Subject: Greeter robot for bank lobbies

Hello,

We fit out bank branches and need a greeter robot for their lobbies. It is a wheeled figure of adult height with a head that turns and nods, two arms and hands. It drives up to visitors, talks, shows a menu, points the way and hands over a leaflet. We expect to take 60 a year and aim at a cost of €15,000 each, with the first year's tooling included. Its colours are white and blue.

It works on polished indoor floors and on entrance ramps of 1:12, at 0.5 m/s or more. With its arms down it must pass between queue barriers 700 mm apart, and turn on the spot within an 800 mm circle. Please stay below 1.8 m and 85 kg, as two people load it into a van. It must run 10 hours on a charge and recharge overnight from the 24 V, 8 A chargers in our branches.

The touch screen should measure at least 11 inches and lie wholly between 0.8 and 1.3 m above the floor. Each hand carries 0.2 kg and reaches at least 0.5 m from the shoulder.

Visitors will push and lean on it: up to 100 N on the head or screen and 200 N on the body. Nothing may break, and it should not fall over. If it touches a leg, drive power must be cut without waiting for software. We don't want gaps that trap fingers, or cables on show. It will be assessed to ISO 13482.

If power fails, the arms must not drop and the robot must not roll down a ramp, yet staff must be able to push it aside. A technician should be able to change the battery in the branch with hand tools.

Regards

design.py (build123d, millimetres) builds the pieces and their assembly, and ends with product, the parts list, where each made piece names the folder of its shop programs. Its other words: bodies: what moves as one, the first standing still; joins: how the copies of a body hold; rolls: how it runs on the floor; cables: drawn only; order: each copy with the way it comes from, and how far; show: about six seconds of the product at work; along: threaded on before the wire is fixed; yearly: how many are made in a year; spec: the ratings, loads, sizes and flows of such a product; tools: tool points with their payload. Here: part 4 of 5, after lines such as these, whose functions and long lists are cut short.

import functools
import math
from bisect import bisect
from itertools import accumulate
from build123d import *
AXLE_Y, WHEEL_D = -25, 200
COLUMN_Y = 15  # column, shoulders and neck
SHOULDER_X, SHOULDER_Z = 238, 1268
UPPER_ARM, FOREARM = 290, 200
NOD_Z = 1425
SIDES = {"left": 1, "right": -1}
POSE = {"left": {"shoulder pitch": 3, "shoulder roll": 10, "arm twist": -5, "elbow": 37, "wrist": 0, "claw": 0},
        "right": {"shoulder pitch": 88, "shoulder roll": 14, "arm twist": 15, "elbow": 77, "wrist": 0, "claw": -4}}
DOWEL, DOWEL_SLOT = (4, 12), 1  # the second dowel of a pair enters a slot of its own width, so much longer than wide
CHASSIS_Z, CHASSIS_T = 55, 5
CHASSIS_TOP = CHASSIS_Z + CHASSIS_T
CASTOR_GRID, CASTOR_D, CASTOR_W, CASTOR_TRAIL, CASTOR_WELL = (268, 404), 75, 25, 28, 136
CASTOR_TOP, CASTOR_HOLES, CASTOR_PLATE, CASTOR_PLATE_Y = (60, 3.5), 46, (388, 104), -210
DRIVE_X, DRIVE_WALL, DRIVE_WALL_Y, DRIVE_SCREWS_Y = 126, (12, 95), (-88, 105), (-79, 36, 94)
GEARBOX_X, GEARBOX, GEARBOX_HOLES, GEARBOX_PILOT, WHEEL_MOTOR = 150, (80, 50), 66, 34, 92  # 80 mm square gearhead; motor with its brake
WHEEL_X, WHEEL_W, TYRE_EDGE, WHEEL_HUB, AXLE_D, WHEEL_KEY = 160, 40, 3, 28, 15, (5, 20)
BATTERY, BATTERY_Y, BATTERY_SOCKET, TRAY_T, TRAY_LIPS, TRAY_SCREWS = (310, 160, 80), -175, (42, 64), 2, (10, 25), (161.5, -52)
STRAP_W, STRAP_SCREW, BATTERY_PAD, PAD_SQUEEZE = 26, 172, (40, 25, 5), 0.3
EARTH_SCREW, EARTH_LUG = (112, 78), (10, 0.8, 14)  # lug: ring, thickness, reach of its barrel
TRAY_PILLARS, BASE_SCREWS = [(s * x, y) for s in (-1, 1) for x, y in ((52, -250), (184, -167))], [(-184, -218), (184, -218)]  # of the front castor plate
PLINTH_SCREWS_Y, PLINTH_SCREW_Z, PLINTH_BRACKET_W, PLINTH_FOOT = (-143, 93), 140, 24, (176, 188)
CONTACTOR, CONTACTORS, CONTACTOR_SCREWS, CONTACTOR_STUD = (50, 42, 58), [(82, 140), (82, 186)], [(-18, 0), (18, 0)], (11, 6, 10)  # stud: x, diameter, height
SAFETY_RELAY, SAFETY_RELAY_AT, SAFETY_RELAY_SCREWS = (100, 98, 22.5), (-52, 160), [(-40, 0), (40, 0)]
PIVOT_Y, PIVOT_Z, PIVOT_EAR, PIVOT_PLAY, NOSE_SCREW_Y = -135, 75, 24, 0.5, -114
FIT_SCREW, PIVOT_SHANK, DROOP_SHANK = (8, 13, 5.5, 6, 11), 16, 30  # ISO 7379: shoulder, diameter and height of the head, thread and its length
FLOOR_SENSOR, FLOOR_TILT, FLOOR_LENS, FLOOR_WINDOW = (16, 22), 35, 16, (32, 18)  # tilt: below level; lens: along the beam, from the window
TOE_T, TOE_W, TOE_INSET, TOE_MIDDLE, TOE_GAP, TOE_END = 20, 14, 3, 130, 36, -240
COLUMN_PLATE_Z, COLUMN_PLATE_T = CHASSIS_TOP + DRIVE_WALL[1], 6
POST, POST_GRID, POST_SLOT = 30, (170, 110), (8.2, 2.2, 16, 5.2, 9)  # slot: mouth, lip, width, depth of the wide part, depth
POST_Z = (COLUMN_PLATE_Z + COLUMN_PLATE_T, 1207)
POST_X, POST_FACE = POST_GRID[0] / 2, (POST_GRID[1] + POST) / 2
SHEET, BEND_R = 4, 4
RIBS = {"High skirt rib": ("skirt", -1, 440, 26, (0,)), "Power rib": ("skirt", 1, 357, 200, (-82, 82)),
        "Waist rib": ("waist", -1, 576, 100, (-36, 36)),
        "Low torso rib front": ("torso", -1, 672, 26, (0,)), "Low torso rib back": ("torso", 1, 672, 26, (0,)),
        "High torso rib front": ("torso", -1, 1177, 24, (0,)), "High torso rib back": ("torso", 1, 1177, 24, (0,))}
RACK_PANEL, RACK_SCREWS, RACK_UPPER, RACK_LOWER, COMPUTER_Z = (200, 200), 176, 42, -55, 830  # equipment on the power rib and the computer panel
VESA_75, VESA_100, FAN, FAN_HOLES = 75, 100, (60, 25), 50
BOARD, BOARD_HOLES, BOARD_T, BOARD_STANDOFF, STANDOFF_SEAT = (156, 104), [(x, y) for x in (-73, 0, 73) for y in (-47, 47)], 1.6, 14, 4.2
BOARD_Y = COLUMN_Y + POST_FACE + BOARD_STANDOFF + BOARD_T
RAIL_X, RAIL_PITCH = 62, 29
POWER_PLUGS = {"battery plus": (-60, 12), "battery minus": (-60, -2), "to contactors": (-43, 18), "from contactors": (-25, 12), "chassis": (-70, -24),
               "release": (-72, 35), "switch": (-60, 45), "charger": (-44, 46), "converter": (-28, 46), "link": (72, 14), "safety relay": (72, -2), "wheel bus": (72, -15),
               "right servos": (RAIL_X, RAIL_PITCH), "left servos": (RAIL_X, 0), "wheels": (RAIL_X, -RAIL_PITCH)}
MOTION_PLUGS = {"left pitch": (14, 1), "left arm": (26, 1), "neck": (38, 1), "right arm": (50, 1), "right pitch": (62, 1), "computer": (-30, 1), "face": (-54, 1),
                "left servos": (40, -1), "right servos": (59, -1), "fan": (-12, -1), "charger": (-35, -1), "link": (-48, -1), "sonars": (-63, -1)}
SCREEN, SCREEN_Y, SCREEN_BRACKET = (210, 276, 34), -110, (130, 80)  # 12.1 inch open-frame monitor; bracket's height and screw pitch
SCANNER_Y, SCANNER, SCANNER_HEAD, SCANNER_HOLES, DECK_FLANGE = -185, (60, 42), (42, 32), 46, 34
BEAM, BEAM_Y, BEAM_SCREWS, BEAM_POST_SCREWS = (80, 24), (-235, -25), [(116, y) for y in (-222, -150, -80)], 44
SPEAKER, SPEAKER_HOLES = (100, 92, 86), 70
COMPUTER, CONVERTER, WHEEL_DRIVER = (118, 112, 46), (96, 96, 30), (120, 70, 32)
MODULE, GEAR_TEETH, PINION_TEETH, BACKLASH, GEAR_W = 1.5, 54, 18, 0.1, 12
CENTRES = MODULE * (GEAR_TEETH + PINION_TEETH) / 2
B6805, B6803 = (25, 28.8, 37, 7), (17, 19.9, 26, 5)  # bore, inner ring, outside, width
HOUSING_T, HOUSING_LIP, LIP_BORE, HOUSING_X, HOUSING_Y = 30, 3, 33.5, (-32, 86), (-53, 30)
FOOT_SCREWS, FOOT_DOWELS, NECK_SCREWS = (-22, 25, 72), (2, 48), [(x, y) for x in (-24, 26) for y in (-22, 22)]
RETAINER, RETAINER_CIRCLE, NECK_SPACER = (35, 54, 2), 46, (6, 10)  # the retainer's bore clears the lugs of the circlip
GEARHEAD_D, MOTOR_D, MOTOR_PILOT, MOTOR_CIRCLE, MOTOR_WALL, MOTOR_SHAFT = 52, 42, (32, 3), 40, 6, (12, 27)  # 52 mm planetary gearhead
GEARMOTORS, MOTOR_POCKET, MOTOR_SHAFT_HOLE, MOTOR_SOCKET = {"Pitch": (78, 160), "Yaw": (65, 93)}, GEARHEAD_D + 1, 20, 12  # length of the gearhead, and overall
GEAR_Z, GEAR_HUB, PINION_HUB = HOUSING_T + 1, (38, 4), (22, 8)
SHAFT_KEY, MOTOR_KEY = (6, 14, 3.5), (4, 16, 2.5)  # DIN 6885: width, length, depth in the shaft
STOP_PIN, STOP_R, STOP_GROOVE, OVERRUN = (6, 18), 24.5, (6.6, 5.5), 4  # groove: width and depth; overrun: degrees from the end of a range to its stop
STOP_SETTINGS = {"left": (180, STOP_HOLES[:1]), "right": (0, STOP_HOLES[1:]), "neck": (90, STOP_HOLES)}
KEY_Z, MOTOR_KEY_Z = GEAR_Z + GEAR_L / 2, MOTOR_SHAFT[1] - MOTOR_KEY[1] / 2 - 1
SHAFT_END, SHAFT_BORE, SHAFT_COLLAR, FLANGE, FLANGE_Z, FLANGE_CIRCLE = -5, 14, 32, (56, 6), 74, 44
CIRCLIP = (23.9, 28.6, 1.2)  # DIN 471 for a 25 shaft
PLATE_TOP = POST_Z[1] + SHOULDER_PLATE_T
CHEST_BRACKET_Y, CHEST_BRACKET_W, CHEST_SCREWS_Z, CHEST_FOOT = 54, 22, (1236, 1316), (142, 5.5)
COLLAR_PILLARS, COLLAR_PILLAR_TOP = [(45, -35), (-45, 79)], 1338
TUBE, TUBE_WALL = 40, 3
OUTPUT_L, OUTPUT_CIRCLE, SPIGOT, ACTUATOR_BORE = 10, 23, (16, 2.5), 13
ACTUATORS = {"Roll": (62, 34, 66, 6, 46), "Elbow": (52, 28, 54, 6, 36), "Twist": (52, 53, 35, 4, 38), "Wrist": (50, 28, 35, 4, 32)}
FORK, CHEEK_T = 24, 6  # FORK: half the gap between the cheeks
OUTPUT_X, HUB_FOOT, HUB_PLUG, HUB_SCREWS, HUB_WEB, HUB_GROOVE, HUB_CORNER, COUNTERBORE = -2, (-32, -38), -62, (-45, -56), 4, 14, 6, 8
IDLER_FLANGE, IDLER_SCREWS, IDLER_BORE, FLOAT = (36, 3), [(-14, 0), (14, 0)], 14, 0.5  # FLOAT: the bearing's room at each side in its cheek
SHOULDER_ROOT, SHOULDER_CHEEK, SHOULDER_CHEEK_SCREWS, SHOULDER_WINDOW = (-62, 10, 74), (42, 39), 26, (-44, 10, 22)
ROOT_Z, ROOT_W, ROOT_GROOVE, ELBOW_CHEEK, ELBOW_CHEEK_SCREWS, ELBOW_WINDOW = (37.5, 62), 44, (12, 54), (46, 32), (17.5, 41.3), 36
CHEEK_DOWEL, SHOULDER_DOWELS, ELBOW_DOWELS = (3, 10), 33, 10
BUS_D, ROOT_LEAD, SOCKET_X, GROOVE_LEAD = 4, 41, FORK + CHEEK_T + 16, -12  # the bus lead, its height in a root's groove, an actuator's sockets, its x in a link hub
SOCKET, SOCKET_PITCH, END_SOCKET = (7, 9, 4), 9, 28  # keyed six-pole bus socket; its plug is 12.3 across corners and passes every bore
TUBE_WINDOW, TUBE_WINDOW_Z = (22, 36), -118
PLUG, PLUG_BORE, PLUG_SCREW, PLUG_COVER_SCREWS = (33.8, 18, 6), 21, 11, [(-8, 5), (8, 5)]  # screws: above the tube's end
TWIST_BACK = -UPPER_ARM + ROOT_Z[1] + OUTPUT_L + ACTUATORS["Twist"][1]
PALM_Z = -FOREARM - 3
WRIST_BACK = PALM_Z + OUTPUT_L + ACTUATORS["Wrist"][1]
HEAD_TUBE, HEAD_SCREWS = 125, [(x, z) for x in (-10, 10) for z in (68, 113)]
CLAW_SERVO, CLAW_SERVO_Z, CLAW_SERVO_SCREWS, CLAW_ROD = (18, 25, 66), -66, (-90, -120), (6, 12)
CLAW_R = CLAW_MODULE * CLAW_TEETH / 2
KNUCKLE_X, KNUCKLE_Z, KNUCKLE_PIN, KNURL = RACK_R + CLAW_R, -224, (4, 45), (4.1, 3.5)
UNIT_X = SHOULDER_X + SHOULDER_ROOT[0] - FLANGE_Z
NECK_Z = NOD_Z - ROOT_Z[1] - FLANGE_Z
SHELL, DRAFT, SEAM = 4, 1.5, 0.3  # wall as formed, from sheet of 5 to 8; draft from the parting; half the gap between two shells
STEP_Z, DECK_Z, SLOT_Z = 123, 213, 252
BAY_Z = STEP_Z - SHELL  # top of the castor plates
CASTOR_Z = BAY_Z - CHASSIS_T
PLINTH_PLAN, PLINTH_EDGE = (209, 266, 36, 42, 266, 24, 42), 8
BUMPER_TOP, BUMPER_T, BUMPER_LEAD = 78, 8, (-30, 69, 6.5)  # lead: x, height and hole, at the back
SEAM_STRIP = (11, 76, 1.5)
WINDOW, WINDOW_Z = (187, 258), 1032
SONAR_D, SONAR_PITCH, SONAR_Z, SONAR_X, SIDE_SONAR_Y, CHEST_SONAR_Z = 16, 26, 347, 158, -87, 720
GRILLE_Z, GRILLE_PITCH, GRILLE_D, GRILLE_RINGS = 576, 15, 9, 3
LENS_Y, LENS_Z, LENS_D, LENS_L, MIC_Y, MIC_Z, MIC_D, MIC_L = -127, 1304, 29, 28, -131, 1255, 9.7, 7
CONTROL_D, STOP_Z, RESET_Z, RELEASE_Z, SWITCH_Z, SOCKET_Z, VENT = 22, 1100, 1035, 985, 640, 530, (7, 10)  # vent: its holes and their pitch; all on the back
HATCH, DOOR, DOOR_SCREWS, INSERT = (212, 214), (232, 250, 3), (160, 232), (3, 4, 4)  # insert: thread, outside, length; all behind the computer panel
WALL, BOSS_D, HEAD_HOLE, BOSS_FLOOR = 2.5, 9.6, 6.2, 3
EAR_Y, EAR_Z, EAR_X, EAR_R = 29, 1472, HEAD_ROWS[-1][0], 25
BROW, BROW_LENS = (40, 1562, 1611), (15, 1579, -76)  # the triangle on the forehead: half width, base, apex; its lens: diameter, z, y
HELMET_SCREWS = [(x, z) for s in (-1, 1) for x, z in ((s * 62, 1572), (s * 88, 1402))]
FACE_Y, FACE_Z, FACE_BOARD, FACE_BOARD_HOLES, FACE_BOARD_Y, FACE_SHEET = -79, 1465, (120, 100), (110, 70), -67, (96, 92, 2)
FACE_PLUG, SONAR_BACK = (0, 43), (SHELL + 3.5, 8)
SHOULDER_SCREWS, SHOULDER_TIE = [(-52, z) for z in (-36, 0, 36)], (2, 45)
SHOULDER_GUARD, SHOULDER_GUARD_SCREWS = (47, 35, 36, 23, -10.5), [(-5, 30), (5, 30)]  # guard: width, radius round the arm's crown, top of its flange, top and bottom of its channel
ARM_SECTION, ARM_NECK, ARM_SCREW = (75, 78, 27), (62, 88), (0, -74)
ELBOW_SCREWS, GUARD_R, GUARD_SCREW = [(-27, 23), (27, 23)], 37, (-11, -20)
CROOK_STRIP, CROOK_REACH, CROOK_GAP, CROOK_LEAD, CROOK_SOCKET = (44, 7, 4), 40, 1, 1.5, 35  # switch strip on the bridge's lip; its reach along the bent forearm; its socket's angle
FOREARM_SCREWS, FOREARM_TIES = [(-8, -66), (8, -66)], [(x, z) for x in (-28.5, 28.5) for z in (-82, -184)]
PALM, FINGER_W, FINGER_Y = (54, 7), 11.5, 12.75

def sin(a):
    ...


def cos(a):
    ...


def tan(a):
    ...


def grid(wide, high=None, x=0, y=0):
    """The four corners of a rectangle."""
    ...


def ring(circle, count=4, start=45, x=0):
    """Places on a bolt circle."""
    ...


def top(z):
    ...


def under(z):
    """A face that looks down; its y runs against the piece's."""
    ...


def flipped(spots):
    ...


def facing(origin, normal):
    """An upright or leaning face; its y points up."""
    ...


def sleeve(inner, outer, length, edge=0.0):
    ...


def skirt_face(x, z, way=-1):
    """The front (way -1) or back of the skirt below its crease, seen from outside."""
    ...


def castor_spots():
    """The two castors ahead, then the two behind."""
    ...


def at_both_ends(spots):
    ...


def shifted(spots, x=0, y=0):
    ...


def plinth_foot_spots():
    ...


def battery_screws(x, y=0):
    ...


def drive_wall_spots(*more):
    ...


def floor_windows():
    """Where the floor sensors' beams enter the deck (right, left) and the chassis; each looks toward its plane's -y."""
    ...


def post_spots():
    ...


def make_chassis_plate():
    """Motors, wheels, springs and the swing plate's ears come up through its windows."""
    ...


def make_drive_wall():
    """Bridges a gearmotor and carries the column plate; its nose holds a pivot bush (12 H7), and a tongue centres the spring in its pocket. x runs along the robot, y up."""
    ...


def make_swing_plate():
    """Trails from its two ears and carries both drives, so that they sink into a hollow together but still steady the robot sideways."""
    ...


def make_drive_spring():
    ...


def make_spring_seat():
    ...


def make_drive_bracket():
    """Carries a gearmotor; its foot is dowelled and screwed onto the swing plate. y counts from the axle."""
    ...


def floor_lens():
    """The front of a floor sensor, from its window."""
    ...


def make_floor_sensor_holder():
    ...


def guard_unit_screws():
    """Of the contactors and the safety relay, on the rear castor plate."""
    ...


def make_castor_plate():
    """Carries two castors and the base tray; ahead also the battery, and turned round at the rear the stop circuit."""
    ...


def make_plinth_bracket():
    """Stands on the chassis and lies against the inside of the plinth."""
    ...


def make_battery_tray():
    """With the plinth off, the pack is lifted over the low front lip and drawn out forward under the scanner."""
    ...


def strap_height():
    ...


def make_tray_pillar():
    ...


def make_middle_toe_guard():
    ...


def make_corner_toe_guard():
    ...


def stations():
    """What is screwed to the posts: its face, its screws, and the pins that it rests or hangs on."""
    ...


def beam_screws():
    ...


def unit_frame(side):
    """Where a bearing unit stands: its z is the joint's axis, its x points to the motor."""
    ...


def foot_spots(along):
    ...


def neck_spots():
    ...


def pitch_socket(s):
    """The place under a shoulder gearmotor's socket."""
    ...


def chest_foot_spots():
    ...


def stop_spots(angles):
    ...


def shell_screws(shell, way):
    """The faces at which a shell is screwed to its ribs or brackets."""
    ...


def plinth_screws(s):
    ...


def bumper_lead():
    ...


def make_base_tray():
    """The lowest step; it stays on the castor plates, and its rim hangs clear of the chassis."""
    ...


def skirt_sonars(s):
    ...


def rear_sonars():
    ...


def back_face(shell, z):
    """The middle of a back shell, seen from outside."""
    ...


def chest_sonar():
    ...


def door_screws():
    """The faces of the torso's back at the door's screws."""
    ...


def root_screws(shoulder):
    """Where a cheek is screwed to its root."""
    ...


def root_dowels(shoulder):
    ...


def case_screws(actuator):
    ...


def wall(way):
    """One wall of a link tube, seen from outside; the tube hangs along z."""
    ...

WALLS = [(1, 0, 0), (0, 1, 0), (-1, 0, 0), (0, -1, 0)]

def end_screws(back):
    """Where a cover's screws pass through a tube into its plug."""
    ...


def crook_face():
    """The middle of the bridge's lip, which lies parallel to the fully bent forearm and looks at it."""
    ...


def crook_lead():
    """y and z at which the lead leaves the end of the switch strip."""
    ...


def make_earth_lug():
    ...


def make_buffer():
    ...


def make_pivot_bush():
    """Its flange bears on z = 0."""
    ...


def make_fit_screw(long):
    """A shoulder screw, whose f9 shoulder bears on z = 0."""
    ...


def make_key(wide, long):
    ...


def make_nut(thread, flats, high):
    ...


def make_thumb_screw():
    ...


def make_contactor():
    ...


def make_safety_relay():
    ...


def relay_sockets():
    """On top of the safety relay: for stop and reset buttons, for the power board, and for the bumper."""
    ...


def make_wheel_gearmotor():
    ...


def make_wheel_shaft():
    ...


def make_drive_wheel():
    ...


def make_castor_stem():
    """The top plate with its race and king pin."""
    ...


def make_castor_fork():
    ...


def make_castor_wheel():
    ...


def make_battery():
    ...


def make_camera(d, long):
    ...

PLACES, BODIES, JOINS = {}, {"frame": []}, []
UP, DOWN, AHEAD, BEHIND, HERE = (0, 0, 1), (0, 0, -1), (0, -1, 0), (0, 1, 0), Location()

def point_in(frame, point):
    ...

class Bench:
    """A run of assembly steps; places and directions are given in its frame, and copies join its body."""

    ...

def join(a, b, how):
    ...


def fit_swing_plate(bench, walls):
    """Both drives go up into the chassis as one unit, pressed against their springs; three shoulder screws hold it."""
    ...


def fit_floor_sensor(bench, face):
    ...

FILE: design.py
def build_castors(front):
    """A castor plate on its pillars. All four castors are unsprung and keep the body upright."""
    bench = Bench("front castors" if front else "rear castors")
    end = bench.on(HERE if front else Pos(0, 2 * AXLE_Y) * Rot(0, 0, 180))
    end.put("Castor plate", Pos(0, 0, CASTOR_Z))
    end.put("Tray pillar", *[Pos(x, y, CHASSIS_TOP) for x, y in TRAY_PILLARS], way=DOWN)
    end.screw("ISO10642 M5x12", top(BAY_Z), TRAY_PILLARS)
    if not front:
        bench.put("Contactor", *[Pos(x, y, BAY_Z) for x, y in CONTACTORS])
        bench.put("Safety relay", Pos(*SAFETY_RELAY_AT, BAY_Z))
        bench.screw("ISO7380 M4x10", under(CASTOR_Z), flipped(guard_unit_screws()))
    for k in (1, 2) if front else (3, 4):
        x, y = castor_spots()[k - 1]
        at, wheel = Pos(x, y, CASTOR_Z), Pos(x, y + CASTOR_TRAIL, CASTOR_D / 2) * Rot(0, 90, 0)
        bench.step([bench.copy("Castor stem", at), bench.copy("Castor fork", at, f"castor {k}"), bench.copy("Castor wheel", wheel, f"castor wheel {k}")], DOWN)
        bench.screw("ISO7380 M6x8", under(CASTOR_Z - CASTOR_TOP[1]), flipped(grid(CASTOR_HOLES, x=x, y=y)))
    return bench


def build_chassis():
    bench = Bench("chassis")
    chassis = bench.put("Chassis plate", Pos(0, 0, CHASSIS_Z))
    guards = bench.put("Corner toe guard", Pos(0, 0, CHASSIS_Z - TOE_T), Pos(0, 0, CHASSIS_Z) * Rot(0, 180, 0), way=DOWN)
    for guard in (*guards, bench.put("Middle toe guard", Pos(0, 0, CHASSIS_Z - TOE_T), way=DOWN)):
        join(guard, chassis, "glue")
    walls = bench.put("Drive wall", *[Plane((x, 0, CHASSIS_TOP), x_dir=(0, 1, 0), z_dir=(1, 0, 0)) for x in (DRIVE_X, -DRIVE_X - DRIVE_WALL[0])])
    bench.screw("ISO4762 M6x16", under(CHASSIS_Z), flipped(drive_wall_spots(NOSE_SCREW_Y)))
    fit_swing_plate(bench, walls)
    fit_floor_sensor(bench, floor_windows()[-1])
    bench.put("Plinth bracket", *[Pos(0, y) * Rot(0, 0, turn) for turn in (0, 180) for y in PLINTH_SCREWS_Y])
    bench.screw("ISO4762 M5x10", top(CHASSIS_TOP + SHEET), plinth_foot_spots())
    for front in (True, False):
        bench.take(build_castors(front), UP, 160)
    bench.screw("ISO4762 M5x16", under(CHASSIS_Z), flipped(at_both_ends(TRAY_PILLARS)))
    bay = bench.on(Pos(0, BATTERY_Y, BAY_Z))
    bay.put("Battery tray")
    bay.screw("ISO7380 M4x6", top(TRAY_T), battery_screws(*TRAY_SCREWS))
    bench.put("Base tray", travel=200)
    bench.screw("ISO10642 M5x12", top(STEP_Z), at_both_ends(BASE_SCREWS))
    return bench, chassis


def fit_battery(bench):
    """The battery goes in after column and deck, the way it comes out for service."""
    bay, lift = bench.on(Pos(0, BATTERY_Y, BAY_Z + TRAY_T)), TRAY_LIPS[0]
    bench.steps.append({"put": [bay.copy("Battery")], "path": [[0, 0, lift], [0, -260, 0]]})
    strap = Bench("battery strap", bay.frame)
    band = strap.put("Battery strap")
    for pad in strap.put("Battery pad", *[Pos(s * (BATTERY[0] / 2 - 26), 0, strap_height()) for s in (-1, 1)], way=DOWN):
        join(pad, band, "glue")
    bench.steps += [{"group": strap.name, "steps": strap.steps}, {"put": ["@" + strap.name], "path": [[0, 0, lift], [0, -200, 0]]}]
    bay.screw("Thumb screw", top(TRAY_T), battery_screws(STRAP_SCREW), 15)


def dress_posts(bench):
    """From the bottom up, slides the slot nuts down the posts and presses in the pins between them."""
    levels = {}
    for face, screws, pins in stations().values():
        for piece, spots, depth in (("Slot nut", screws, POST_SLOT[1]), ("Rib pin", pins, POST - POST_SLOT[4])):
            for spot in spots:
                levels.setdefault((round(face.origin.Z + spot[1]), piece, tuple(face.z_dir)), []).append(face.offset(-depth).location * Pos(spot))
    for (z, piece, way), places in sorted(levels.items()):
        if piece == "Slot nut":
            bench.put(piece, *places, travel=POST_Z[1] - z + 30)
            continue
        for place in places:
            post = min(range(4), key=lambda k: math.dist(post_spots()[k], tuple(place.position)[:2]))
            join(bench.put(piece, place, way=way, travel=40), f"Post-{post + 1}", "press")


def on_posts(bench, piece, *names):
    """Offers a piece or a group up to the posts and screws it to the slot nuts of its stations."""
    way = tuple(stations()[names[0]][0].z_dir) if len(names) == 1 else AHEAD
    if isinstance(piece, Bench):
        bench.take(piece, way, 320)
    else:
        bench.put(*piece, way=way, travel=120)
    for face, screws, _ in map(stations().get, names):
        bench.screw("ISO7380 M5x12", face.offset(SHEET), screws)


def equip(name, face, plate, place, box, board, lower):
    """A plate with a box on its front, and a board and a fan or driver on its back."""
    bench = Bench(name)
    sheet = bench.put(plate, place)
    back = bench.on(face.location)
    for standoff in back.put("Board standoff", *[Pos(spot) for spot in shifted(BOARD_HOLES, y=RACK_UPPER)], way=DOWN):
        join(standoff, sheet, "press")
    back.put(lower, Pos(0, RACK_LOWER, SHEET))
    back.screw("ISO7380 M4x10", under(0), flipped(grid(FAN_HOLES, y=RACK_LOWER)))
    back.put(box, Pos(0, RACK_UPPER) * Rot(0, 180, 0), way=DOWN)
    back.screw("ISO7380 M4x10", top(SHEET), grid(VESA_75, y=RACK_UPPER))
    back.put(board, Pos(0, RACK_UPPER, BOARD_STANDOFF))
    back.screw("ISO7380 M3x8", top(BOARD_STANDOFF + BOARD_T), shifted(BOARD_HOLES, y=RACK_UPPER))
    return bench


def fit_plinth(bench):
    """Each half carries its wheel arch, and the left one the strip that covers their seam."""
    z = (STEP_Z + DECK_Z - PLINTH_EDGE) / 2
    front = facing((0, AXLE_Y - PLINTH_PLAN[1] + (z - STEP_Z + 20) * tan(DRAFT), z), (0, -cos(DRAFT), sin(DRAFT)))
    for side, s in reversed(SIDES.items()):
        half = Bench(f"{side} plinth")
        shell = half.put(f"{side.capitalize()} plinth")
        join(half.put("Wheel arch", Pos(0, AXLE_Y) * Rot(0, 0, 90 - 90 * s) * Pos(0, -AXLE_Y), way=(s, 0, 0)), shell, "glue")
        if s > 0:
            join(half.put("Seam strip", front.offset(0.1), way=AHEAD), shell, "glue")
        bench.take(half, (s, 0, 0), 260)
        for face in plinth_screws(s):
            bench.screw("ISO10642 M4x10", face)


def build_column(bench, parts):
    column = Bench("column")
    column.put("Column plate", Pos(0, 0, COLUMN_PLATE_Z))
    column.put("Earth lug", Pos(*EARTH_SCREW, POST_Z[0]) * Rot(0, 0, 180))
    column.screw("ISO7380 M5x6", top(POST_Z[0] + EARTH_LUG[1]), [EARTH_SCREW])
    column.put("Post", *[Pos(x, y, POST_Z[0]) for x, y in post_spots()])
    column.screw("ISO4762 M8x25", under(COLUMN_PLATE_Z), flipped(post_spots()))
    dress_posts(column)
    bench.take(column)
    bench.screw("ISO4762 M6x16", top(POST_Z[0]), drive_wall_spots())

    deck, beam_z = Bench("scanner deck"), SLOT_Z + SHEET + BEAM[0] / 2
    plate = deck.put("Scanner deck")
    deck.put("Deck beam", Pos(0, 0, beam_z), Pos(0, 0, beam_z) * Rot(0, 180, 0))
    deck.screw("ISO10642 M4x10", under(SLOT_Z), flipped(beam_screws()))
    deck.put("Scanner", Pos(0, SCANNER_Y, SLOT_Z + SHEET))
    deck.screw("ISO7380 M3x10", under(SLOT_Z), flipped(grid(SCANNER_HOLES, y=SCANNER_Y)))
    for face in floor_windows()[:2]:
        fit_floor_sensor(deck, face)
    join(deck.put("Seam pad", Pos(0, skirt_face(0, SLOT_Z).origin.Y + 14.5, SLOT_Z - 4), way=DOWN), plate, "glue")
    on_posts(bench, deck, "Scanner deck", "left beam", "right beam")
    on_posts(bench, equip("power rib", stations()["Power rib"][0], "Power rib", HERE, "Converter", "Power board", "Wheel driver"), "Power rib")
    waist = stations()["Waist rib"][0]
    speaker = Bench("speaker rib")
    speaker.put("Waist rib")
    speaker.put("Speaker", waist.offset(SHEET), way=AHEAD)
    speaker.screw("ISO7380 M4x10", facing(waist.origin, BEHIND), grid(SPEAKER_HOLES))
    on_posts(bench, speaker, "Waist rib")
    on_posts(bench, ("Waist rib", Pos(0, 2 * COLUMN_Y) * Rot(0, 0, 180)), "Rear waist rib")
    for name in ("High skirt rib", "Low torso rib front", "Low torso rib back"):
        on_posts(bench, (name,), name)
    computer = stations()["Computer panel"][0]
    on_posts(bench, equip("computer panel", computer, "Computer panel", computer, "Computer", "Motion board", "Fan"), "Computer panel")
    build_shoulder_frame(bench, parts)
    for name in ("High torso rib front", "High torso rib back"):
        on_posts(bench, (name,), name)

    screen = Bench("screen", Pos(0, 0, WINDOW_Z))
    screen.put("Screen bracket")
    back = facing((0, SCREEN_Y + SCREEN[2], 0), AHEAD)
    monitor = screen.put("Screen", back, way=AHEAD)
    screen.screw("ISO7380 M4x10", facing((0, back.origin.Y + SHEET, 0), BEHIND), grid(VESA_100))
    join(screen.put("Screen surround", way=AHEAD), monitor, "glue")
    on_posts(bench, screen, "left screen", "right screen")
    fit_battery(bench)
    fit_plinth(bench)


def build_unit(side, body, angle, motor):
    """A hollow shaft in two bearings, turned by a gearmotor through a 3 to 1 spur stage."""
    frame, (key_angle, pins) = unit_frame(side), STOP_SETTINGS[side]
    angle += key_angle
    bench = Bench(f"{side} bearing unit", frame)
    shaft = bench.on(frame * Rot(0, 0, angle), body)
    pinion = bench.on(frame * Pos(CENTRES, 0, 0) * Rot(0, 0, 180 / PINION_TEETH - angle * GEAR_TEETH / PINION_TEETH), f"{side} pinion")
    bench.put("Bearing housing")
    rings = []
    for z in (HOUSING_T - HOUSING_LIP - B6805[3], 0):
        rings.append(bench.step([bench.copy("Bearing 6805 outer", Pos(0, 0, z)), shaft.copy("Bearing 6805 inner", Pos(0, 0, z))], DOWN)[1])
        if z:
            bench.put("Bearing spacer", Pos(0, 0, B6805[3]), way=DOWN)
            shaft.put("Inner spacer", Pos(0, 0, B6805[3]), way=DOWN)
    bench.put("Bearing retainer", Pos(0, 0, -RETAINER[2]), way=DOWN)
    bench.screw("ISO7380 M3x8", under(-RETAINER[2]), flipped(ring(RETAINER_CIRCLE, 3, 60)))
    face = HOUSING_T - MOTOR_WALL
    drive = bench.step([bench.copy(f"{motor} gearmotor", Pos(CENTRES, 0, face)), pinion.copy(f"{motor} gearmotor shaft", Pos(0, 0, face))], DOWN)
    bench.screw("ISO10642 M5x12", top(HOUSING_T), ring(MOTOR_CIRCLE, x=CENTRES))
    floor = MOTOR_SHAFT[0] / 2 - MOTOR_KEY[2]
    pinion.put("Motor key", facing((floor, 0, face + MOTOR_KEY_Z), (1, 0, 0)), way=(1, 0, 0), travel=20)
    small = pinion.put("Pinion", Pos(0, 0, GEAR_Z))
    pinion.screw("ISO4026 M4x4", facing((floor + MOTOR_KEY[0] + 4, 0, GEAR_Z + GEAR_W + PINION_HUB[1] / 2), (1, 0, 0)))
    spindle = Bench(f"{side} spindle", shaft.frame, body)
    hollow = spindle.put("Hollow shaft")
    for inner in rings:
        join(inner, hollow, "press")
    join(spindle.put("Shaft liner", Pos(0, 0, SHAFT_END - 1), travel=100), hollow, "glue")
    spindle.put("Shaft key", facing((B6805[0] / 2 - SHAFT_KEY[2], 0, KEY_Z), (1, 0, 0)), way=(1, 0, 0))
    gear = Bench(f"{side} gear", shaft.frame * Pos(0, 0, GEAR_Z), body)
    large = gear.put("Gear")
    for x, y in stop_spots(pins):
        join(gear.put("Stop pin", Pos(x, y, GEAR_W - STOP_PIN[1]), travel=30), large, "glue")
    spindle.take(gear, DOWN, 80)
    spindle.put("Gear spacer", Pos(0, 0, HOUSING_T - HOUSING_LIP), way=DOWN)
    bench.take(spindle)
    shaft.put("Circlip", Pos(0, 0, -CIRCLIP[2]), way=DOWN)
    return bench, {"drive": drive, "gears": [small, large]}


def build_shoulder_frame(bench, parts):
    plate = bench.put("Shoulder plate", Pos(0, 0, POST_Z[1]))
    bench.screw("ISO4762 M8x25", top(PLATE_TOP), post_spots())
    for dowel in bench.put("Dowel", *[Pos(x, y, PLATE_TOP - DOWEL[1] / 2) for x, y in foot_spots(FOOT_DOWELS)]):
        join(dowel, plate, "press")
    bench.put("Chest bracket", *[Pos(0, COLUMN_Y + k * CHEST_BRACKET_Y) * Rot(0, 0, turn) for turn in (0, 180) for k in (-1, 1)])
    bench.screw("ISO7380 M4x10", top(PLATE_TOP + SHEET), chest_foot_spots())
    for side, s in SIDES.items():
        unit, parts[side] = build_unit(side, f"{side} shoulder", -s * POSE[side]["shoulder pitch"], "Pitch")
        bench.take(unit, UP, 180)
    bench.screw("ISO4762 M5x16", under(POST_Z[1]), flipped(foot_spots(FOOT_SCREWS)))
    bench.put("Neck spacer", *[Pos(x, y, PLATE_TOP) for x, y in neck_spots()], travel=130)
    unit, parts["neck"] = build_unit("neck", "neck", 0, "Yaw")
    bench.take(unit, UP, 180)
    bench.screw("ISO4762 M5x100", under(POST_Z[1]), flipped(neck_spots()), 110)
    bench.put("Collar pillar", *[Pos(x, y, PLATE_TOP) for x, y in COLLAR_PILLARS], travel=160)
    bench.screw("ISO4762 M5x16", under(POST_Z[1]), flipped(COLLAR_PILLARS))


def close_body(bench):
    """Waist and chest hide the torso's screws, and the skirt those of the waist."""
    def fit(shell, way, piece):
        if isinstance(piece, Bench):
            bench.take(piece, (0, way, 0), 420)
        else:
            bench.put(piece, way=(0, way, 0), travel=420)
        for face in shell_screws(shell, way):
            bench.screw("ISO10642 M4x10", face)

    def glue_sonar(group, face, shell):
        join(group.put("Sonar", face, way=tuple(-face.z_dir), travel=40), shell, "glue")

    def control(group, piece, face):
        group.put(piece, face, way=BEHIND)
        group.put("Control nut", face.offset(-SHELL - 0.15 - 5), way=AHEAD)

    front = Bench("torso front")
    glue_sonar(front, chest_sonar(), front.put("Torso front"))
    fit("torso", -1, front)
    back = Bench("torso back")
    shell = back.put("Torso back")
    for face in door_screws():
        join(back.put("Door insert", face, way=tuple(face.z_dir), travel=20), shell, "press")
    control(back, "Stop button", back_face("torso", STOP_Z))
    control(back, "Reset button", back_face("torso", RESET_Z))
    control(back, "Release button", back_face("torso", RELEASE_Z))
    fit("torso", 1, back)
    fit("waist", -1, "Waist front")
    back = Bench("waist back")
    back.put("Waist back")
    control(back, "Main switch", back_face("waist", SWITCH_Z))
    control(back, "Charge socket", back_face("waist", SOCKET_Z))
    fit("waist", 1, back)
    skirt = Bench("skirt front")
    left = skirt.put("Left skirt")
    strip = skirt.put("Seam strip", skirt_face(0, SLOT_Z + 6 + SEAM_STRIP[1] / 2).offset(-SHELL - 0.08 - SEAM_STRIP[2]), way=BEHIND)
    right = skirt.put("Right skirt", way=(-1, 0, 0))
    for s, panel in ((1, left), (-1, right)):
        join(strip, panel, "glue")
        for face in skirt_sonars(s)[s < 0:]:
            glue_sonar(skirt, face, panel)
    fit("skirt", -1, skirt)
    back = Bench("skirt back")
    panel = back.put("Back skirt")
    for face in rear_sonars():
        glue_sonar(back, face, panel)
    fit("skirt", 1, back)
    front = Bench("chest front")
    chest = front.put("Chest front")
    join(front.put("Microphone", facing((0, MIC_Y, MIC_Z), AHEAD), way=AHEAD), chest, "glue")
    fit("chest", -1, front)
    fit("chest", 1, "Chest back")
    collar = Bench("collar")
    piece = collar.put("Collar")
    join(collar.put("Collar camera", facing((0, LENS_Y, LENS_Z), AHEAD), way=AHEAD), piece, "glue")
    bench.take(collar, UP, 150)
    bench.screw("ISO7380 M5x12", top(COLLAR_PILLAR_TOP + 4), COLLAR_PILLARS)
    bench.put("Service door", way=BEHIND)
    for face in door_screws():
        bench.screw("ISO10642 M3x8", face.offset(DOOR[2] + SEAM / 3))


def fork_side(s):
    """The outer face of a cheek in its fork, whose axis is x and whose root lies toward +z; it looks inward."""
    return Plane((s * (FORK + CHEEK_T), 0, 0), x_dir=(0, -s, 0), z_dir=(-s, 0, 0))


def start_link(link, tube):
    link.put("Link hub")
    link.put(tube, way=DOWN)
    for way in WALLS[1::2]:
        link.screw("ISO7380 M4x8", wall(way), [(0, z) for z in HUB_SCREWS])


def fit_drive(link, fork, kind, actuator, size=None):
    """Bolts a cheek with its actuator to a link hub, then the idler with its bearing; link and fork are benches on the two bodies; size names the actuator whose case it shares."""
    side = fork_side(1).location
    group = Bench(f"{link.body} drive cheek", fork.frame * side, fork.body)
    group.put(f"{kind} drive cheek")
    drive = group.step([group.copy(f"{actuator} actuator"), link.copy(f"{actuator} actuator output", side)], DOWN)
    group.screw("ISO10642 M3x12", top(CHEEK_T), case_screws(size or actuator))
    link.take(group, (1, 0, 0))
    link.screw("ISO4762 M4x12", facing((OUTPUT_X - HUB_WEB, 0, 0), (-1, 0, 0)), ring(OUTPUT_CIRCLE), 60)
    seat, out = wall((-1, 0, 0)), (-1, 0, 0)
    idler = link.put("Idler", seat, way=out)
    link.screw("ISO7380 M3x8", seat, IDLER_SCREWS)
    join(link.put("Idler liner", seat.offset(-IDLER_FLANGE[1]), way=out), idler, "glue")
    bearing = seat.offset(FORK - TUBE / 2 + FLOAT).location
    _, inner = link.step([fork.copy("Bearing 6803 outer", bearing), link.copy("Bearing 6803 inner", bearing)], out)
    join(inner, idler, "press")
    return drive


def dowel_root(fork, root, shoulder):
    for s in (1, -1):
        seat = facing((s * (FORK - CHEEK_DOWEL[1] / 2), 0, 0), (s, 0, 0))
        for dowel in fork.put("Cheek dowel", *[seat.location * Pos(spot) for spot in root_dowels(shoulder)], way=(s, 0, 0), travel=20):
            join(dowel, root, "press")


def close_fork(fork, link, kind):
    """The link comes sideways onto the root's dowels by its drive cheek; the idler cheek then slides over the bearing from the other side."""
    for s in (1, -1):
        if s > 0:
            fork.take(link, (1, 0, 0), 100)
        else:
            fork.put(f"{kind} idler cheek", fork_side(s), way=(s, 0, 0), travel=40)
        fork.screw("ISO7380 M4x16", facing((s * (FORK + CHEEK_T), 0, 0), (s, 0, 0)), root_screws(kind == "Shoulder"))


def fit_end(link, turning, actuator, back):
    """Plugs a link tube with the actuator that twists the next link."""
    group = Bench(f"{link.body} end", link.frame, link.body)
    front = under(back - ACTUATORS[actuator][1]).location
    drive = group.step([group.copy(f"{actuator} actuator", front), turning.copy(f"{actuator} actuator output", front)])
    group.put("Tube plug", Pos(0, 0, back))
    group.screw("ISO4762 M3x30", top(back + PLUG[1] + PLUG[2]), case_screws(actuator))
    link.take(group, DOWN)
    for way in WALLS:
        link.screw("ISO7380 M4x8", wall(way), [(0, back + PLUG[2] + PLUG_SCREW)])
    return drive


def fit_root(fork):
    """Bolts the root of an elbow or neck fork to the output above it."""
    root = fork.put("Elbow root", under(ROOT_Z[1]), way=DOWN)
    join(fork.put("Elbow bush", top(ROOT_GROOVE[1]), way=DOWN), root, "glue")
    fork.screw("ISO4762 M4x16", under(ROOT_GROOVE[1]), ring(OUTPUT_CIRCLE))
    dowel_root(fork, root, False)


def arm_frames(side):
    """Where the links of one arm lie. Shoulder, upper arm and hand of the right arm are the left one's, turned half round."""
    s, q = SIDES[side], POSE[side]
    half_turn = Rot(0, 0, 90 - 90 * s)
    pitched = Pos(s * SHOULDER_X, COLUMN_Y, SHOULDER_Z) * Rot(-q["shoulder pitch"], 0, 0)
    rolled = pitched * Rot(0, -s * q["shoulder roll"], 0)
    elbow = rolled * Pos(0, 0, -UPPER_ARM) * Rot(0, 0, s * q["arm twist"])
    forearm = elbow * Rot(-q["elbow"], 0, 0)
    return {"shoulder": pitched * half_turn, "upper arm": rolled * half_turn, "elbow": elbow, "forearm": forearm, "hand": forearm * Rot(0, 0, s * q["wrist"]) * half_turn}


SHOULDER_FORK = Plane((0, 0, 0), x_dir=(0, 1, 0), z_dir=(-1, 0, 0)).location

def build_forearm(side, frames, parts):
    bench = Bench(f"{side} forearm", frames["forearm"], f"{side} forearm")
    hand, fork = bench.on(frames["hand"], f"{side} hand"), bench.on(frames["elbow"], f"{side} elbow")
    claw = POSE[side]["claw"]
    rod = bench.on(frames["forearm"] * Pos(0, 0, -math.radians(claw) * CLAW_R), f"{side} claw rod")
    start_link(bench, "Forearm tube")
    parts["claw"] = bench.step([bench.copy("Claw servo"), rod.copy("Claw servo rod")], DOWN, 150)
    bench.screw("ISO7380 M3x8", wall(AHEAD), [(0, z) for z in CLAW_SERVO_SCREWS])
    parts["wrist"] = fit_end(bench, hand, "Wrist", WRIST_BACK)
    palm = hand.put("Palm", way=DOWN)
    hand.screw("ISO4762 M4x16", under(PALM_Z - PALM[1]), ring(OUTPUT_CIRCLE))
    rod.put("Push rod", way=DOWN, travel=130)
    parts["rack"] = rod.put("Claw rack", way=DOWN, travel=130)
    for piece, turn in (("Finger pair", 0), ("Thumb", 180)):
        knuckle = Rot(0, 0, turn) * Pos(KNUCKLE_X, 0, KNUCKLE_Z)
        parts[piece] = hand.put(piece, knuckle * Rot(0, -claw, 0), way=(cos(turn), 0, 0), body=f"{side} {piece.lower()}")
        join(hand.put("Knuckle pin", knuckle * Plane.XZ.offset(-KNUCKLE_PIN[1] / 2).location, way=AHEAD), palm, "press")
    parts["elbow"] = fit_drive(bench, fork, "Elbow", "Elbow")
    bench.put("Elbow guard", way=AHEAD)
    bench.screw("ISO7380 M3x8", wall(AHEAD).offset(BOSS_FLOOR), [GUARD_SCREW])
    bench.put("Forearm back cover", way=BEHIND)
    bench.screw("ISO7380 M3x8", wall(BEHIND).offset(BOSS_FLOOR), FOREARM_SCREWS)
    bench.screw("ISO7380 M3x10", wall(BEHIND).offset(BOSS_FLOOR), end_screws(WRIST_BACK))
    bench.put("Forearm front cover", way=AHEAD)
    bench.screw("TAPPING 2.9x13", facing((0, SEAM + BOSS_FLOOR, 0), BEHIND), FOREARM_TIES)
    return bench


def build_arm(robot, side, parts):
    frames = arm_frames(side)
    arm = Bench(f"{side} arm", frames["upper arm"], f"{side} upper arm")
    tube, fork = arm.on(arm.frame * Rot(0, 0, 90)), arm.on(frames["shoulder"] * SHOULDER_FORK, f"{side} shoulder")
    elbow = arm.on(frames["elbow"], f"{side} elbow")
    start_link(tube, "Upper arm tube")
    parts["arm twist"] = fit_end(tube, elbow.on(frames["elbow"] * Pos(0, 0, UPPER_ARM)), "Twist", TWIST_BACK)
    fit_root(elbow)
    parts["shoulder roll"] = fit_drive(tube, fork, "Shoulder", "Roll")
    for turn in (0, 180):
        half = arm.on(arm.frame * Rot(0, 0, turn))
        half.put("Upper arm cover", way=(1, 0, 0))
        half.screw("ISO7380 M3x8", wall((1, 0, 0)).offset(BOSS_FLOOR), [ARM_SCREW])
        half.screw("ISO7380 M3x10", wall((1, 0, 0)).offset(BOSS_FLOOR), end_screws(TWIST_BACK))
    close_fork(elbow, build_forearm(side, frames, parts), "Elbow")
    bridge = Bench(f"{side} elbow bridge", elbow.frame, elbow.body)
    cover = bridge.put("Elbow bridge cover")
    join(bridge.put("Crook strip", crook_face(), way=(-1, 0, 0)), cover, "glue")
    elbow.take(bridge, (1, 0, 0))
    elbow.put("Elbow side cover", way=(-1, 0, 0), travel=120)
    for s in (1, -1):
        elbow.screw("ISO7380 M3x8", facing((s * (FORK + CHEEK_T + BOSS_FLOOR), 0, 0), (s, 0, 0)), ELBOW_SCREWS)

    fork, shoulder = robot.on(fork.frame, fork.body), robot.on(frames["shoulder"], fork.body)
    root = fork.put("Shoulder root", Pos(0, 0, -SHOULDER_ROOT[0]) * Rot(0, 180, 0), way=DOWN)
    join(fork.put("Shoulder bush", top(-SHOULDER_ROOT[0] - SHOULDER_ROOT[1]), way=DOWN), root, "glue")
    fork.screw("ISO4762 M5x16", under(-SHOULDER_ROOT[0] - SHOULDER_ROOT[1]), ring(FLANGE_CIRCLE))
    dowel_root(fork, root, True)
    shoulder.put("Shoulder guard", way=(1, 0, 0))
    shoulder.screw("ISO7380 M3x8", facing((sum(SHOULDER_ROOT[:2]) + WALL, 0, 0), (1, 0, 0)), SHOULDER_GUARD_SCREWS)
    close_fork(fork, arm, "Shoulder")
    for piece, way in (("Shoulder back cover", 1), ("Shoulder front cover", -1)):
        shoulder.put(piece, way=(0, way, 0), travel=120)
        shoulder.screw("ISO7380 M3x8", facing((0, way * (FORK + CHEEK_T + BOSS_FLOOR), 0), (0, way, 0)), [(-way * x, z) for x, z in SHOULDER_SCREWS], 60)
    shoulder.screw("TAPPING 2.9x13", facing((0, -SEAM - BOSS_FLOOR, 0), AHEAD), [SHOULDER_TIE], 90)


NOD_FORK = Pos(0, COLUMN_Y, NOD_Z) * Rot(180, 0, 0)


def build_head(robot, parts):
    fork, head = robot.on(NOD_FORK, "neck"), robot.on(HERE, "head")
    fit_root(fork)
    tube = Bench("head post", NOD_FORK, "head")
    start_link(tube, "Head tube")
    parts["nod"] = fit_drive(tube, tube.on(NOD_FORK, "neck"), "Elbow", "Nod", "Elbow")
    close_fork(fork, tube, "Elbow")
    back = Bench("helmet back", HERE, "head")
    helmet = back.put("Helmet back")
    for s in (-1, 1):
        join(back.put("Ear cap", facing((s * (EAR_X - WALL - 0.05), EAR_Y, EAR_Z), (s, 0, 0)), way=AHEAD), helmet, "glue")
    head.take(back, BEHIND, 200)
    head.screw("ISO4762 M3x8", facing((0, COLUMN_Y + TUBE / 2 + BOSS_FLOOR, NOD_Z), BEHIND), HEAD_SCREWS, 130)
    face = Bench("face", HERE, "head")
    mask = face.put("Face mask")
    join(face.put("Face diffuser", Plane.XZ.offset(-FACE_Y - 2 - FACE_SHEET[2]).location * Pos(0, FACE_Z), way=BEHIND), mask, "glue")
    face.put("Face board", Plane.XZ.offset(-FACE_BOARD_Y).location * Pos(0, FACE_Z), way=BEHIND)
    face.screw("TAPPING 2.9x9.5", facing((0, FACE_BOARD_Y, FACE_Z), BEHIND), grid(*FACE_BOARD_HOLES))
    front = Bench("helmet front", HERE, "head")
    helmet = front.put("Helmet front")
    front.take(face, BEHIND)
    brow = front.put("Brow plate", way=AHEAD)
    for piece in (mask, brow, front.put("Visor", way=AHEAD)):
        join(piece, helmet, "glue")
    join(front.put("Brow camera", facing((0, BROW_LENS[2], BROW_LENS[1]), AHEAD), way=AHEAD), brow, "glue")
    head.take(front, AHEAD, 200)
    head.screw("TAPPING 2.9x13", facing((0, EAR_Y + SEAM + BOSS_FLOOR, 0), BEHIND), HELMET_SCREWS, 130)


def build_robot():
    robot, parts = Bench("robot"), {}
    chassis, plate = build_chassis()
    robot.take(chassis)
    build_column(robot, parts)
    join(robot.put("Bumper", in_place="wound"), plate, "glue")
    close_body(robot)
    build_head(robot, parts)
    for side in SIDES:
        build_arm(robot, side, parts[side])
    return robot.steps, parts


ORDER, PARTS = build_robot()


# ================================================================ cables
def lead(d, *runs, finish="black rubber"):
    """A cable through corner points, bent at three and a half diameters; a run is (body, frame, points)."""
    spots = [(body, Vector(point_in(frame, tuple(point)))) for body, frame, points in runs for point in points]
    ways = [(b - a).normalized() for (_, a), (_, b) in zip(spots, spots[1:])]
    through, radius = [(*spots[0], ways[0])], 3.5 * d
    for (body, corner), before, after in zip(spots[1:], ways, ways[1:]):
        half = before.get_angle(after) / 2
        if half < 1:
            through.append((body, corner, before))
            continue
        reach, crown = radius * tan(half), corner + (after - before).normalized() * (radius / cos(half) - radius)
        middle = [(body, crown, (before + after).normalized())] if half > 25 else []
        through += [(body, corner - before * reach, before), *middle, (body, corner + after * reach, after)]
    through.append((*spots[-1], ways[-1]))
    kept = [a for a, b in zip(through, through[1:]) if (a[1] - b[1]).length > 1] + through[-1:]
    return {"d": d, "finish": finish, "through": [[body, [round(v, 2) for v in point], [round(v, 3) for v in way]] for body, point, way in kept]}


def fixed(*points):
    return "frame", HERE, points


def power_plug(name, y):
    """From a plug of the power board straight back to y."""
    x, z = -POWER_PLUGS[name][0], RIBS["Power rib"][2] + RACK_UPPER + POWER_PLUGS[name][1]
    return (x, BOARD_Y, z), (x, y, z)


def motion_plug(name, z):
    """From a plug at the motion board's upper or lower edge straight to height z."""
    x, way = MOTION_PLUGS[name]
    return (-x, BOARD_Y + 4, COMPUTER_Z + RACK_UPPER + way * (BOARD[1] / 2 - 1)), (-x, BOARD_Y + 4, z)


def computer_plug(x, y, way, z):
    """From height z straight into the computer's top (way 1) or bottom."""
    return (x, y, z), (x, y, COMPUTER_Z + RACK_UPPER + way * COMPUTER[1] / 2)


def sonar_plug(face, side):
    """Out of one of the two sockets in a sonar's back."""
    return [point_in(face.location, (side * 12, 0, -sum(SONAR_BACK) - out)) for out in (0, 22)]


def supply_leads():
    """Battery, contactors and the rest of the stop circuit; the battery's leads go down ahead of the power rib, the others to the base behind it."""
    driver_z, barrel, red = RIBS["Power rib"][2] + RACK_LOWER, CONTROL_D / 2, "red rubber"
    (pack_x, pack_z), (buttons, supply, edge) = BATTERY_SOCKET, relay_sockets()
    pack_z += BAY_Z + TRAY_T
    (x, first), (_, second) = CONTACTORS
    stud, r, studs_z, relay_z, floor = CONTACTOR_STUD[0], CONTACTOR_STUD[1] / 2, BAY_Z + CONTACTOR[2] + 6, BAY_Z + SAFETY_RELAY[2], SOCKET[2] - 1
    earth_x, earth_y, lug_z = *EARTH_SCREW, POST_Z[0] + 1.5
    battery = []
    for name, pole, finish in (("battery plus", pack_x - 5.5, red), ("battery minus", pack_x + 5.5, "black rubber")):
        _, (_, y, z) = start = power_plug(name, 124)
        battery.append(lead(6, fixed(*start, (125, y, z), (125, 15, z), (pole, 15, z), (pole, 15, pack_z), (pole, BATTERY_Y + BATTERY[1] / 2 - floor, pack_z)), finish=finish))
    return battery + [
        lead(6, fixed(*power_plug("to contactors", 140), (x - stud, 140, 340), (x - stud, 108, 290), (x - stud, 108, studs_z), (x - stud, first - r, studs_z)), finish=red),
        lead(6, fixed((x + stud, first + r, studs_z), (x + stud, second - r, studs_z)), finish=red),
        lead(6, fixed(*power_plug("from contactors", 152), (x, 152, 345), (x, 108, 285), (x, 108, 228), (x - stud, second, 228), (x - stud, second, studs_z + 4)), finish=red),
        lead(2.5, fixed(*power_plug("chassis", 112), (96, 108, 350), (96, 108, 230), (earth_x, 104, 200), (earth_x, 104, lug_z), (earth_x, earth_y + EARTH_LUG[2], lug_z)), finish="green rubber"),
        lead(5, fixed(*power_plug("switch", 124), (60, 124, SWITCH_Z), (barrel, 124, SWITCH_Z)), finish=red),
        lead(6, fixed(*power_plug("charger", 124), (44, 124, 482), (0, 124, 500), (0, 124, SOCKET_Z - barrel)), finish=red),
        lead(3, fixed((0, 122, SOCKET_Z + barrel), (0, 122, 560), (35, BOARD_Y + 4, 600), *motion_plug("charger", 700)[::-1])),
        lead(7, fixed(*power_plug("left servos", 126), (-42, 126, 445), *motion_plug("left servos", 560)[::-1]), finish=red),
        lead(7, fixed(*power_plug("right servos", 126), (-RAIL_X, 126, 470), *motion_plug("right servos", 600)[::-1]), finish=red),
        lead(3, fixed(*power_plug("release", 114), (72, 114, 470), (100, 104, 520), (100, 104, RELEASE_Z), (barrel, 104, RELEASE_Z))),
        lead(3, fixed((barrel, 98, RELEASE_Z), (100, 98, RELEASE_Z), (100, 98, driver_z + 25), (WHEEL_DRIVER[0] / 2, 98, driver_z + 25))),
        lead(4, fixed(*power_plug("link", 128), (-72, 128, 570), (48, 128, 590), (48, BOARD_Y + 4, 622), *motion_plug("link", 700)[::-1])),
        lead(5, fixed((-barrel, 104, STOP_Z), (-100, 104, STOP_Z), (-100, 104, 225), (*buttons, 180), (*buttons, relay_z - floor))),
        lead(3, fixed((0, 104, RESET_Z + barrel), (0, 104, STOP_Z - barrel))),
        lead(3, fixed(*power_plug("safety relay", 126), (-80, 126, 340), (-80, 108, 290), (-80, 108, 225), (*supply, 180), (*supply, relay_z - floor))),
        *[lead(4, fixed((SAFETY_RELAY_AT[0] + SAFETY_RELAY[0] / 2 - floor, y, relay_z - SAFETY_RELAY[2] / 2), (x - CONTACTOR[0] / 2 + floor, y, relay_z - SAFETY_RELAY[2] / 2))) for y in (first, second)],
        lead(4, fixed((*edge, relay_z - floor), (*edge, 175), (edge[0], 216, 175), (edge[0], 216, BUMPER_LEAD[1]), bumper_lead().origin)),
    ]


def body_leads():
    back, power_z = COLUMN_Y + POST_FACE, RIBS["Power rib"][2]
    low_hole, high_hole, converter_top = power_z - 48, power_z + 48, power_z + RACK_UPPER + CONVERTER[1] / 2
    driver, driver_z, screen, gap = back + SHEET + WHEEL_DRIVER[2], power_z + RACK_LOWER, SCREEN_Y + SCREEN[2], POST_Z[1] - 9
    red, floor = "red rubber", SOCKET[2] - 1
    leads = [
        lead(6, fixed(*power_plug("wheels", 165), (-20, 165, driver_z + 10), (-20, driver, driver_z + 10)), finish=red),
        lead(5, fixed(*power_plug("converter", 145), (-120, 145, high_hole), (-120, 15, high_hole), (-25, 15, high_hole), (-25, back - CONVERTER[2], high_hole)), finish=red),
        lead(5, fixed((0, 62, converter_top), *computer_plug(0, 62, -1, 600)), finish=red),
        lead(5, fixed((-25, 62, converter_top), (-25, 62, 480), (-18, 0, 560), (-18, 0, WINDOW_Z - 15), (-18, screen, WINDOW_Z - 15)), finish=red),
        lead(3, fixed(*power_plug("wheel bus", 114), (-72, 114, driver_z + 25), (-WHEEL_DRIVER[0] / 2, 114, driver_z + 25))),
        lead(3, fixed(*motion_plug("fan", COMPUTER_Z + RACK_LOWER + FAN[0] / 2))),
        lead(4, fixed(*motion_plug("computer", 965), *computer_plug(30, 70, 1, 965))),
        lead(6, fixed((20, screen, WINDOW_Z + 12), *computer_plug(20, 60, 1, WINDOW_Z + 12))),
        lead(3.5, fixed((10, COLUMN_Y - POST_FACE - SHEET, GRILLE_Z), (10, 20, GRILLE_Z), (22, 48, 740), *computer_plug(22, 48, -1, 780))),
        lead(4, fixed((0, SCANNER_Y + SCANNER[0] / 2, 280), (0, -115, 280), (0, -90, 370), (50, -10, 370), (50, -10, 700), *computer_plug(50, 48, -1, 780))),
        lead(3.5, fixed((0, LENS_Y + LENS_L, LENS_Z), (0, -80, LENS_Z), (0, -80, gap), (0, -25, gap), (-35, -10, 1130), *computer_plug(-35, 48, 1, 980))),
        lead(2.5, fixed((0, MIC_Y + MIC_L, MIC_Z), (0, -100, MIC_Z), (-12, -90, gap), (-12, -35, gap), (-48, -15, 1130), *computer_plug(-48, 48, 1, 980))),
        lead(BUS_D, fixed(*motion_plug("neck", 955), (-38, 66, 1010), (yaw_socket(-1)[0], COLUMN_Y, 1120), yaw_socket(-1))),
    ]
    for side, s in SIDES.items():
        x, y = pitch_socket(s)
        leads.append(lead(BUS_D, fixed(*motion_plug(f"{side} pitch", 955), (-MOTION_PLUGS[f"{side} pitch"][0], 76, 1000), (x, y, 1160), (x, y, SHOULDER_Z - MOTOR_D / 2 + floor))))
        x, z = s * (GEARBOX_X - GEARBOX[1] - WHEEL_MOTOR + MOTOR_SOCKET), low_hole - 9
        leads.append(lead(7, fixed((s * 40, driver, driver_z - 18), (s * 40, 172, driver_z - 18), (s * 127, 172, z), (s * 127, 25, z)),
                          ("swing plate", HERE, [(x, -8, z), (x, AXLE_Y, 200), (x, AXLE_Y, (WHEEL_D + GEARBOX[0]) / 2 - SOCKET[2])])))
    return leads


def floor_plug(window, side):
    """Out of one of the two sockets in a floor sensor's back."""
    return [point_in(window.location * floor_lens().location, (side * 3, 0, -FLOOR_SENSOR[1] - out)) for out in (0, 25)]


def sensor_leads():
    """One chain: the chest's sonar, the five ahead in the skirt, the three floor sensors, and the three sonars behind."""
    ahead, behind, (right, left, tail) = [*skirt_sonars(1)[::-1], *skirt_sonars(-1)[1:]], rear_sonars(), floor_windows()
    (x, y, _), low, over = floor_plug(left, -1)[1], floor_plug(tail, 1)[1][2], SLOT_Z + SHEET + BEAM[0] + 14
    return [
        lead(3, fixed(*motion_plug("sonars", 700), (38, -60, 700), *sonar_plug(chest_sonar(), -1)[::-1])),
        lead(3, fixed(*sonar_plug(chest_sonar(), 1), (64, -78, 690), (64, -78, 400), *sonar_plug(ahead[0], 1)[::-1])),
        *[lead(3, fixed(*sonar_plug(a, -1), *sonar_plug(b, 1)[::-1])) for row in (ahead, behind) for a, b in zip(row, row[1:])],
        lead(3, fixed(*sonar_plug(ahead[-1], -1), *floor_plug(right, -1)[::-1])),
        lead(3, fixed(*floor_plug(right, 1), (-x, y, over), (x, y, over), *floor_plug(left, -1)[::-1])),
        lead(3, fixed(*floor_plug(left, 1), (x, -140, over), (30, -65, over), (30, 45, over - 20), (30, 45, low), (3, 150, low), *floor_plug(tail, -1)[::-1])),
        lead(3, fixed(*floor_plug(tail, 1), (-3, 150, low), (-30, 45, low), (-30, 45, 190), (-50, 100, 190), (-68, 110, 225), (-68, 110, 280), (-120, 140, SONAR_Z), *sonar_plug(behind[0], 1)[::-1])),
    ]


def yaw_socket(k):
    return k * SOCKET_PITCH / 2 - CENTRES, COLUMN_Y, NECK_Z + HOUSING_T - MOTOR_WALL - GEARMOTORS["Yaw"][1] + SOCKET[2] - 1


def elbow_socket(k):
    """From a root's groove through the drive cheek's notch into one of the actuator's two sockets."""
    y = k * SOCKET_PITCH / 2
    return [(SOCKET_X, y, ROOT_LEAD), (SOCKET_X, y, ACTUATORS["Elbow"][0] / 2 + 1 - SOCKET[2])]


def down_link(back):
    """From the idler down the hub's groove and the tube, and out through its window to the actuator at its end."""
    y = SOCKET_PITCH / 2
    return [(-TUBE / 2 - 8, 0, 0), (GROOVE_LEAD, 0, 0), (GROOVE_LEAD, 0, HUB_PLUG - 6), (GROOVE_LEAD, y, TUBE_WINDOW_Z + 18), (-END_SOCKET, y, TUBE_WINDOW_Z - 14), (-END_SOCKET, y, back - 2 - SOCKET[2])]


def up_to_window(back):
    """From the second socket of a link's end actuator."""
    return [(-END_SOCKET, -SOCKET_PITCH / 2, z) for z in (back - 2 - SOCKET[2], TUBE_WINDOW_Z)]


def arm_leads(side):
    s, frames = SIDES[side], arm_frames(side)
    shoulder, elbow, forearm = ((f"{side} {link}", frames[link]) for link in ("shoulder", "elbow", "forearm"))
    upper = f"{side} upper arm", frames["upper arm"] * Rot(0, 0, 90)
    socket, window, apart, beside = SOCKET[2] - ACTUATORS["Roll"][0] / 2 - 1, SHOULDER_WINDOW[0], SOCKET_PITCH / 2, BUS_D / 2 + 0.2
    riser, limit = s * (UNIT_X + SHAFT_END - 14), ACTUATORS["Elbow"][0] / 2 + 1 - SOCKET[2]
    start = fixed(*motion_plug(f"{side} arm", 955), (-MOTION_PLUGS[f"{side} arm"][0], 60, 1000), (riser, COLUMN_Y, 1150), (riser, COLUMN_Y, SHOULDER_Z))
    return [lead(BUS_D, start, (*shoulder, [(SHOULDER_ROOT[0] - 15, 0, 0), (window, 0, -2), (window, SOCKET_X, -apart), (socket, SOCKET_X, -apart)])),
            lead(BUS_D, (*shoulder, [(socket, SOCKET_X, apart), (window, SOCKET_X, apart), (window, -SOCKET_X, apart), (0, -SOCKET_X, 0)]), (*upper, down_link(TWIST_BACK))),
            lead(BUS_D, (*upper, [*up_to_window(TWIST_BACK), (0.5, 0, TUBE_WINDOW_Z), (0.5, 0, TWIST_BACK - 10)]), (*elbow, [(0, -1, ROOT_Z[1]), (0, -beside, ROOT_LEAD), *elbow_socket(-1)])),
            lead(BUS_D, (*elbow, [*elbow_socket(1)[::-1], (0, beside, ROOT_LEAD), (-SOCKET_X, beside, ROOT_LEAD), (-SOCKET_X, 0, 0)]), (*forearm, down_link(WRIST_BACK))),
            lead(CROOK_LEAD, (*elbow, [(CROOK_STRIP[0] / 2, *crook_lead()), (SOCKET_X, *crook_lead()), (SOCKET_X, -limit * sin(CROOK_SOCKET), limit * cos(CROOK_SOCKET))])),
            lead(3, (*forearm, [*up_to_window(WRIST_BACK), (-CLAW_SERVO[0] / 2, -apart, TUBE_WINDOW_Z)]))]


def head_leads():
    neck, post, mouth = ("neck", NOD_FORK), ("head", NOD_FORK), NECK_Z + SHAFT_END
    loop = POST_Z[1] - 22
    leads = [lead(BUS_D, fixed(yaw_socket(1), (yaw_socket(1)[0], COLUMN_Y, loop), (3, COLUMN_Y, loop), (3, COLUMN_Y, mouth)), (*neck, [(3, 0, ROOT_Z[1]), (3, 0, ROOT_LEAD), *elbow_socket(1)]))]
    crown, face_z = NOD_Z + HEAD_TUBE + 14, FACE_Z + FACE_PLUG[1]
    for y, start, end in ((-1.7, [*motion_plug("face", 960), (40, 20, 1040)], [(GROOVE_LEAD, COLUMN_Y - 1.7, crown), (0, -40, crown), (0, -40, face_z), (0, FACE_BOARD_Y, face_z)]),
                          (1.7, computer_plug(-18, 48, 1, 1000)[::-1], [(GROOVE_LEAD, COLUMN_Y + 1.7, crown + 15), (0, -20, BROW_LENS[1]), (0, BROW_LENS[2] + LENS_L, BROW_LENS[1])])):
        leads.append(lead(3, fixed(*start, *[(-2.5, COLUMN_Y + k * y, z) for k, z in ((4, 1150), (4, loop + 15), (1, mouth - 25), (1, mouth))]), (*neck, [(-2.5, -y, ROOT_Z[1]), (-2.5, -y, ROOT_LEAD), (-SOCKET_X, -y, ROOT_LEAD), (-SOCKET_X, -y, 0)]),
                          (*post, [(-TUBE / 2 - 8, -y, 0), (GROOVE_LEAD, -y, 0)]), ("head", HERE, end)))
    return leads


def harness():
    return supply_leads() + body_leads() + sensor_leads() + arm_leads("left") + arm_leads("right") + head_leads()


def copies(name, piece):
    return [place * piece for place in PLACES[name]]


if __name__ == "__main__":
    assembly = Compound(children=[
        *copies("Chassis plate", make_chassis_plate()),  # Chassis plate
        *copies("Corner toe guard", make_corner_toe_guard()),  # Corner toe guard
        *copies("Middle toe guard", make_middle_toe_guard()),  # Middle toe guard
        *copies("Castor stem", make_castor_stem()),  # Castor stem
        *copies("Castor fork", make_castor_fork()),  # Castor fork
        *copies("Castor wheel", make_castor_wheel()),  # Castor wheel
        *copies("Swing plate", make_swing_plate()),  # Swing plate
        *copies("Pivot bush", make_pivot_bush()),  # Pivot bush
        *copies("Pivot screw", make_fit_screw(PIVOT_SHANK)),  # Pivot screw
        *copies("Pivot nut", make_nut(6, 10, 5.2)),  # Pivot nut
        *copies("Droop screw", make_fit_screw(DROOP_SHANK)),  # Droop screw
        *copies("Drive spring", make_drive_spring()),  # Drive spring
        *copies("Spring seat", make_spring_seat()),  # Spring seat
        *copies("Buffer", make_buffer()),  # Buffer
        *copies("Floor sensor holder", make_floor_sensor_holder()),  # Floor sensor holder
        *copies("Floor sensor", make_camera(*FLOOR_SENSOR)),  # Floor sensor
        *copies("Castor plate", make_castor_plate()),  # Castor plate
        *copies("Contactor", make_contactor()),  # Contactor
        *copies("Safety relay", make_safety_relay()),  # Safety relay
        *copies("Drive bracket", make_drive_bracket()),  # Drive bracket
        *copies("Drive wall", make_drive_wall()),  # Drive wall
        *copies("Wheel gearmotor", make_wheel_gearmotor()),  # Wheel gearmotor
        *copies("Wheel shaft", make_wheel_shaft()),  # Wheel shaft
        *copies("Wheel key", make_key(*WHEEL_KEY)),  # Wheel key
        *copies("Drive wheel", make_drive_wheel()),  # Drive wheel
        *copies("Wheel washer", sleeve(6.4, 18, 1.6)),  # Wheel washer
        *copies("Plinth bracket", make_plinth_bracket()),  # Plinth bracket
        *copies("Thumb screw", make_thumb_screw()),  # Thumb screw
        *copies("Tray pillar", make_tray_pillar()),  # Tray pillar
        *copies("Earth lug", make_earth_lug()),  # Earth lug
        *copies("Battery tray", make_battery_tray()),  # Battery tray
        *copies("Base tray", make_base_tray()),  # Base tray
        *copies("Battery", make_battery()),  # Battery
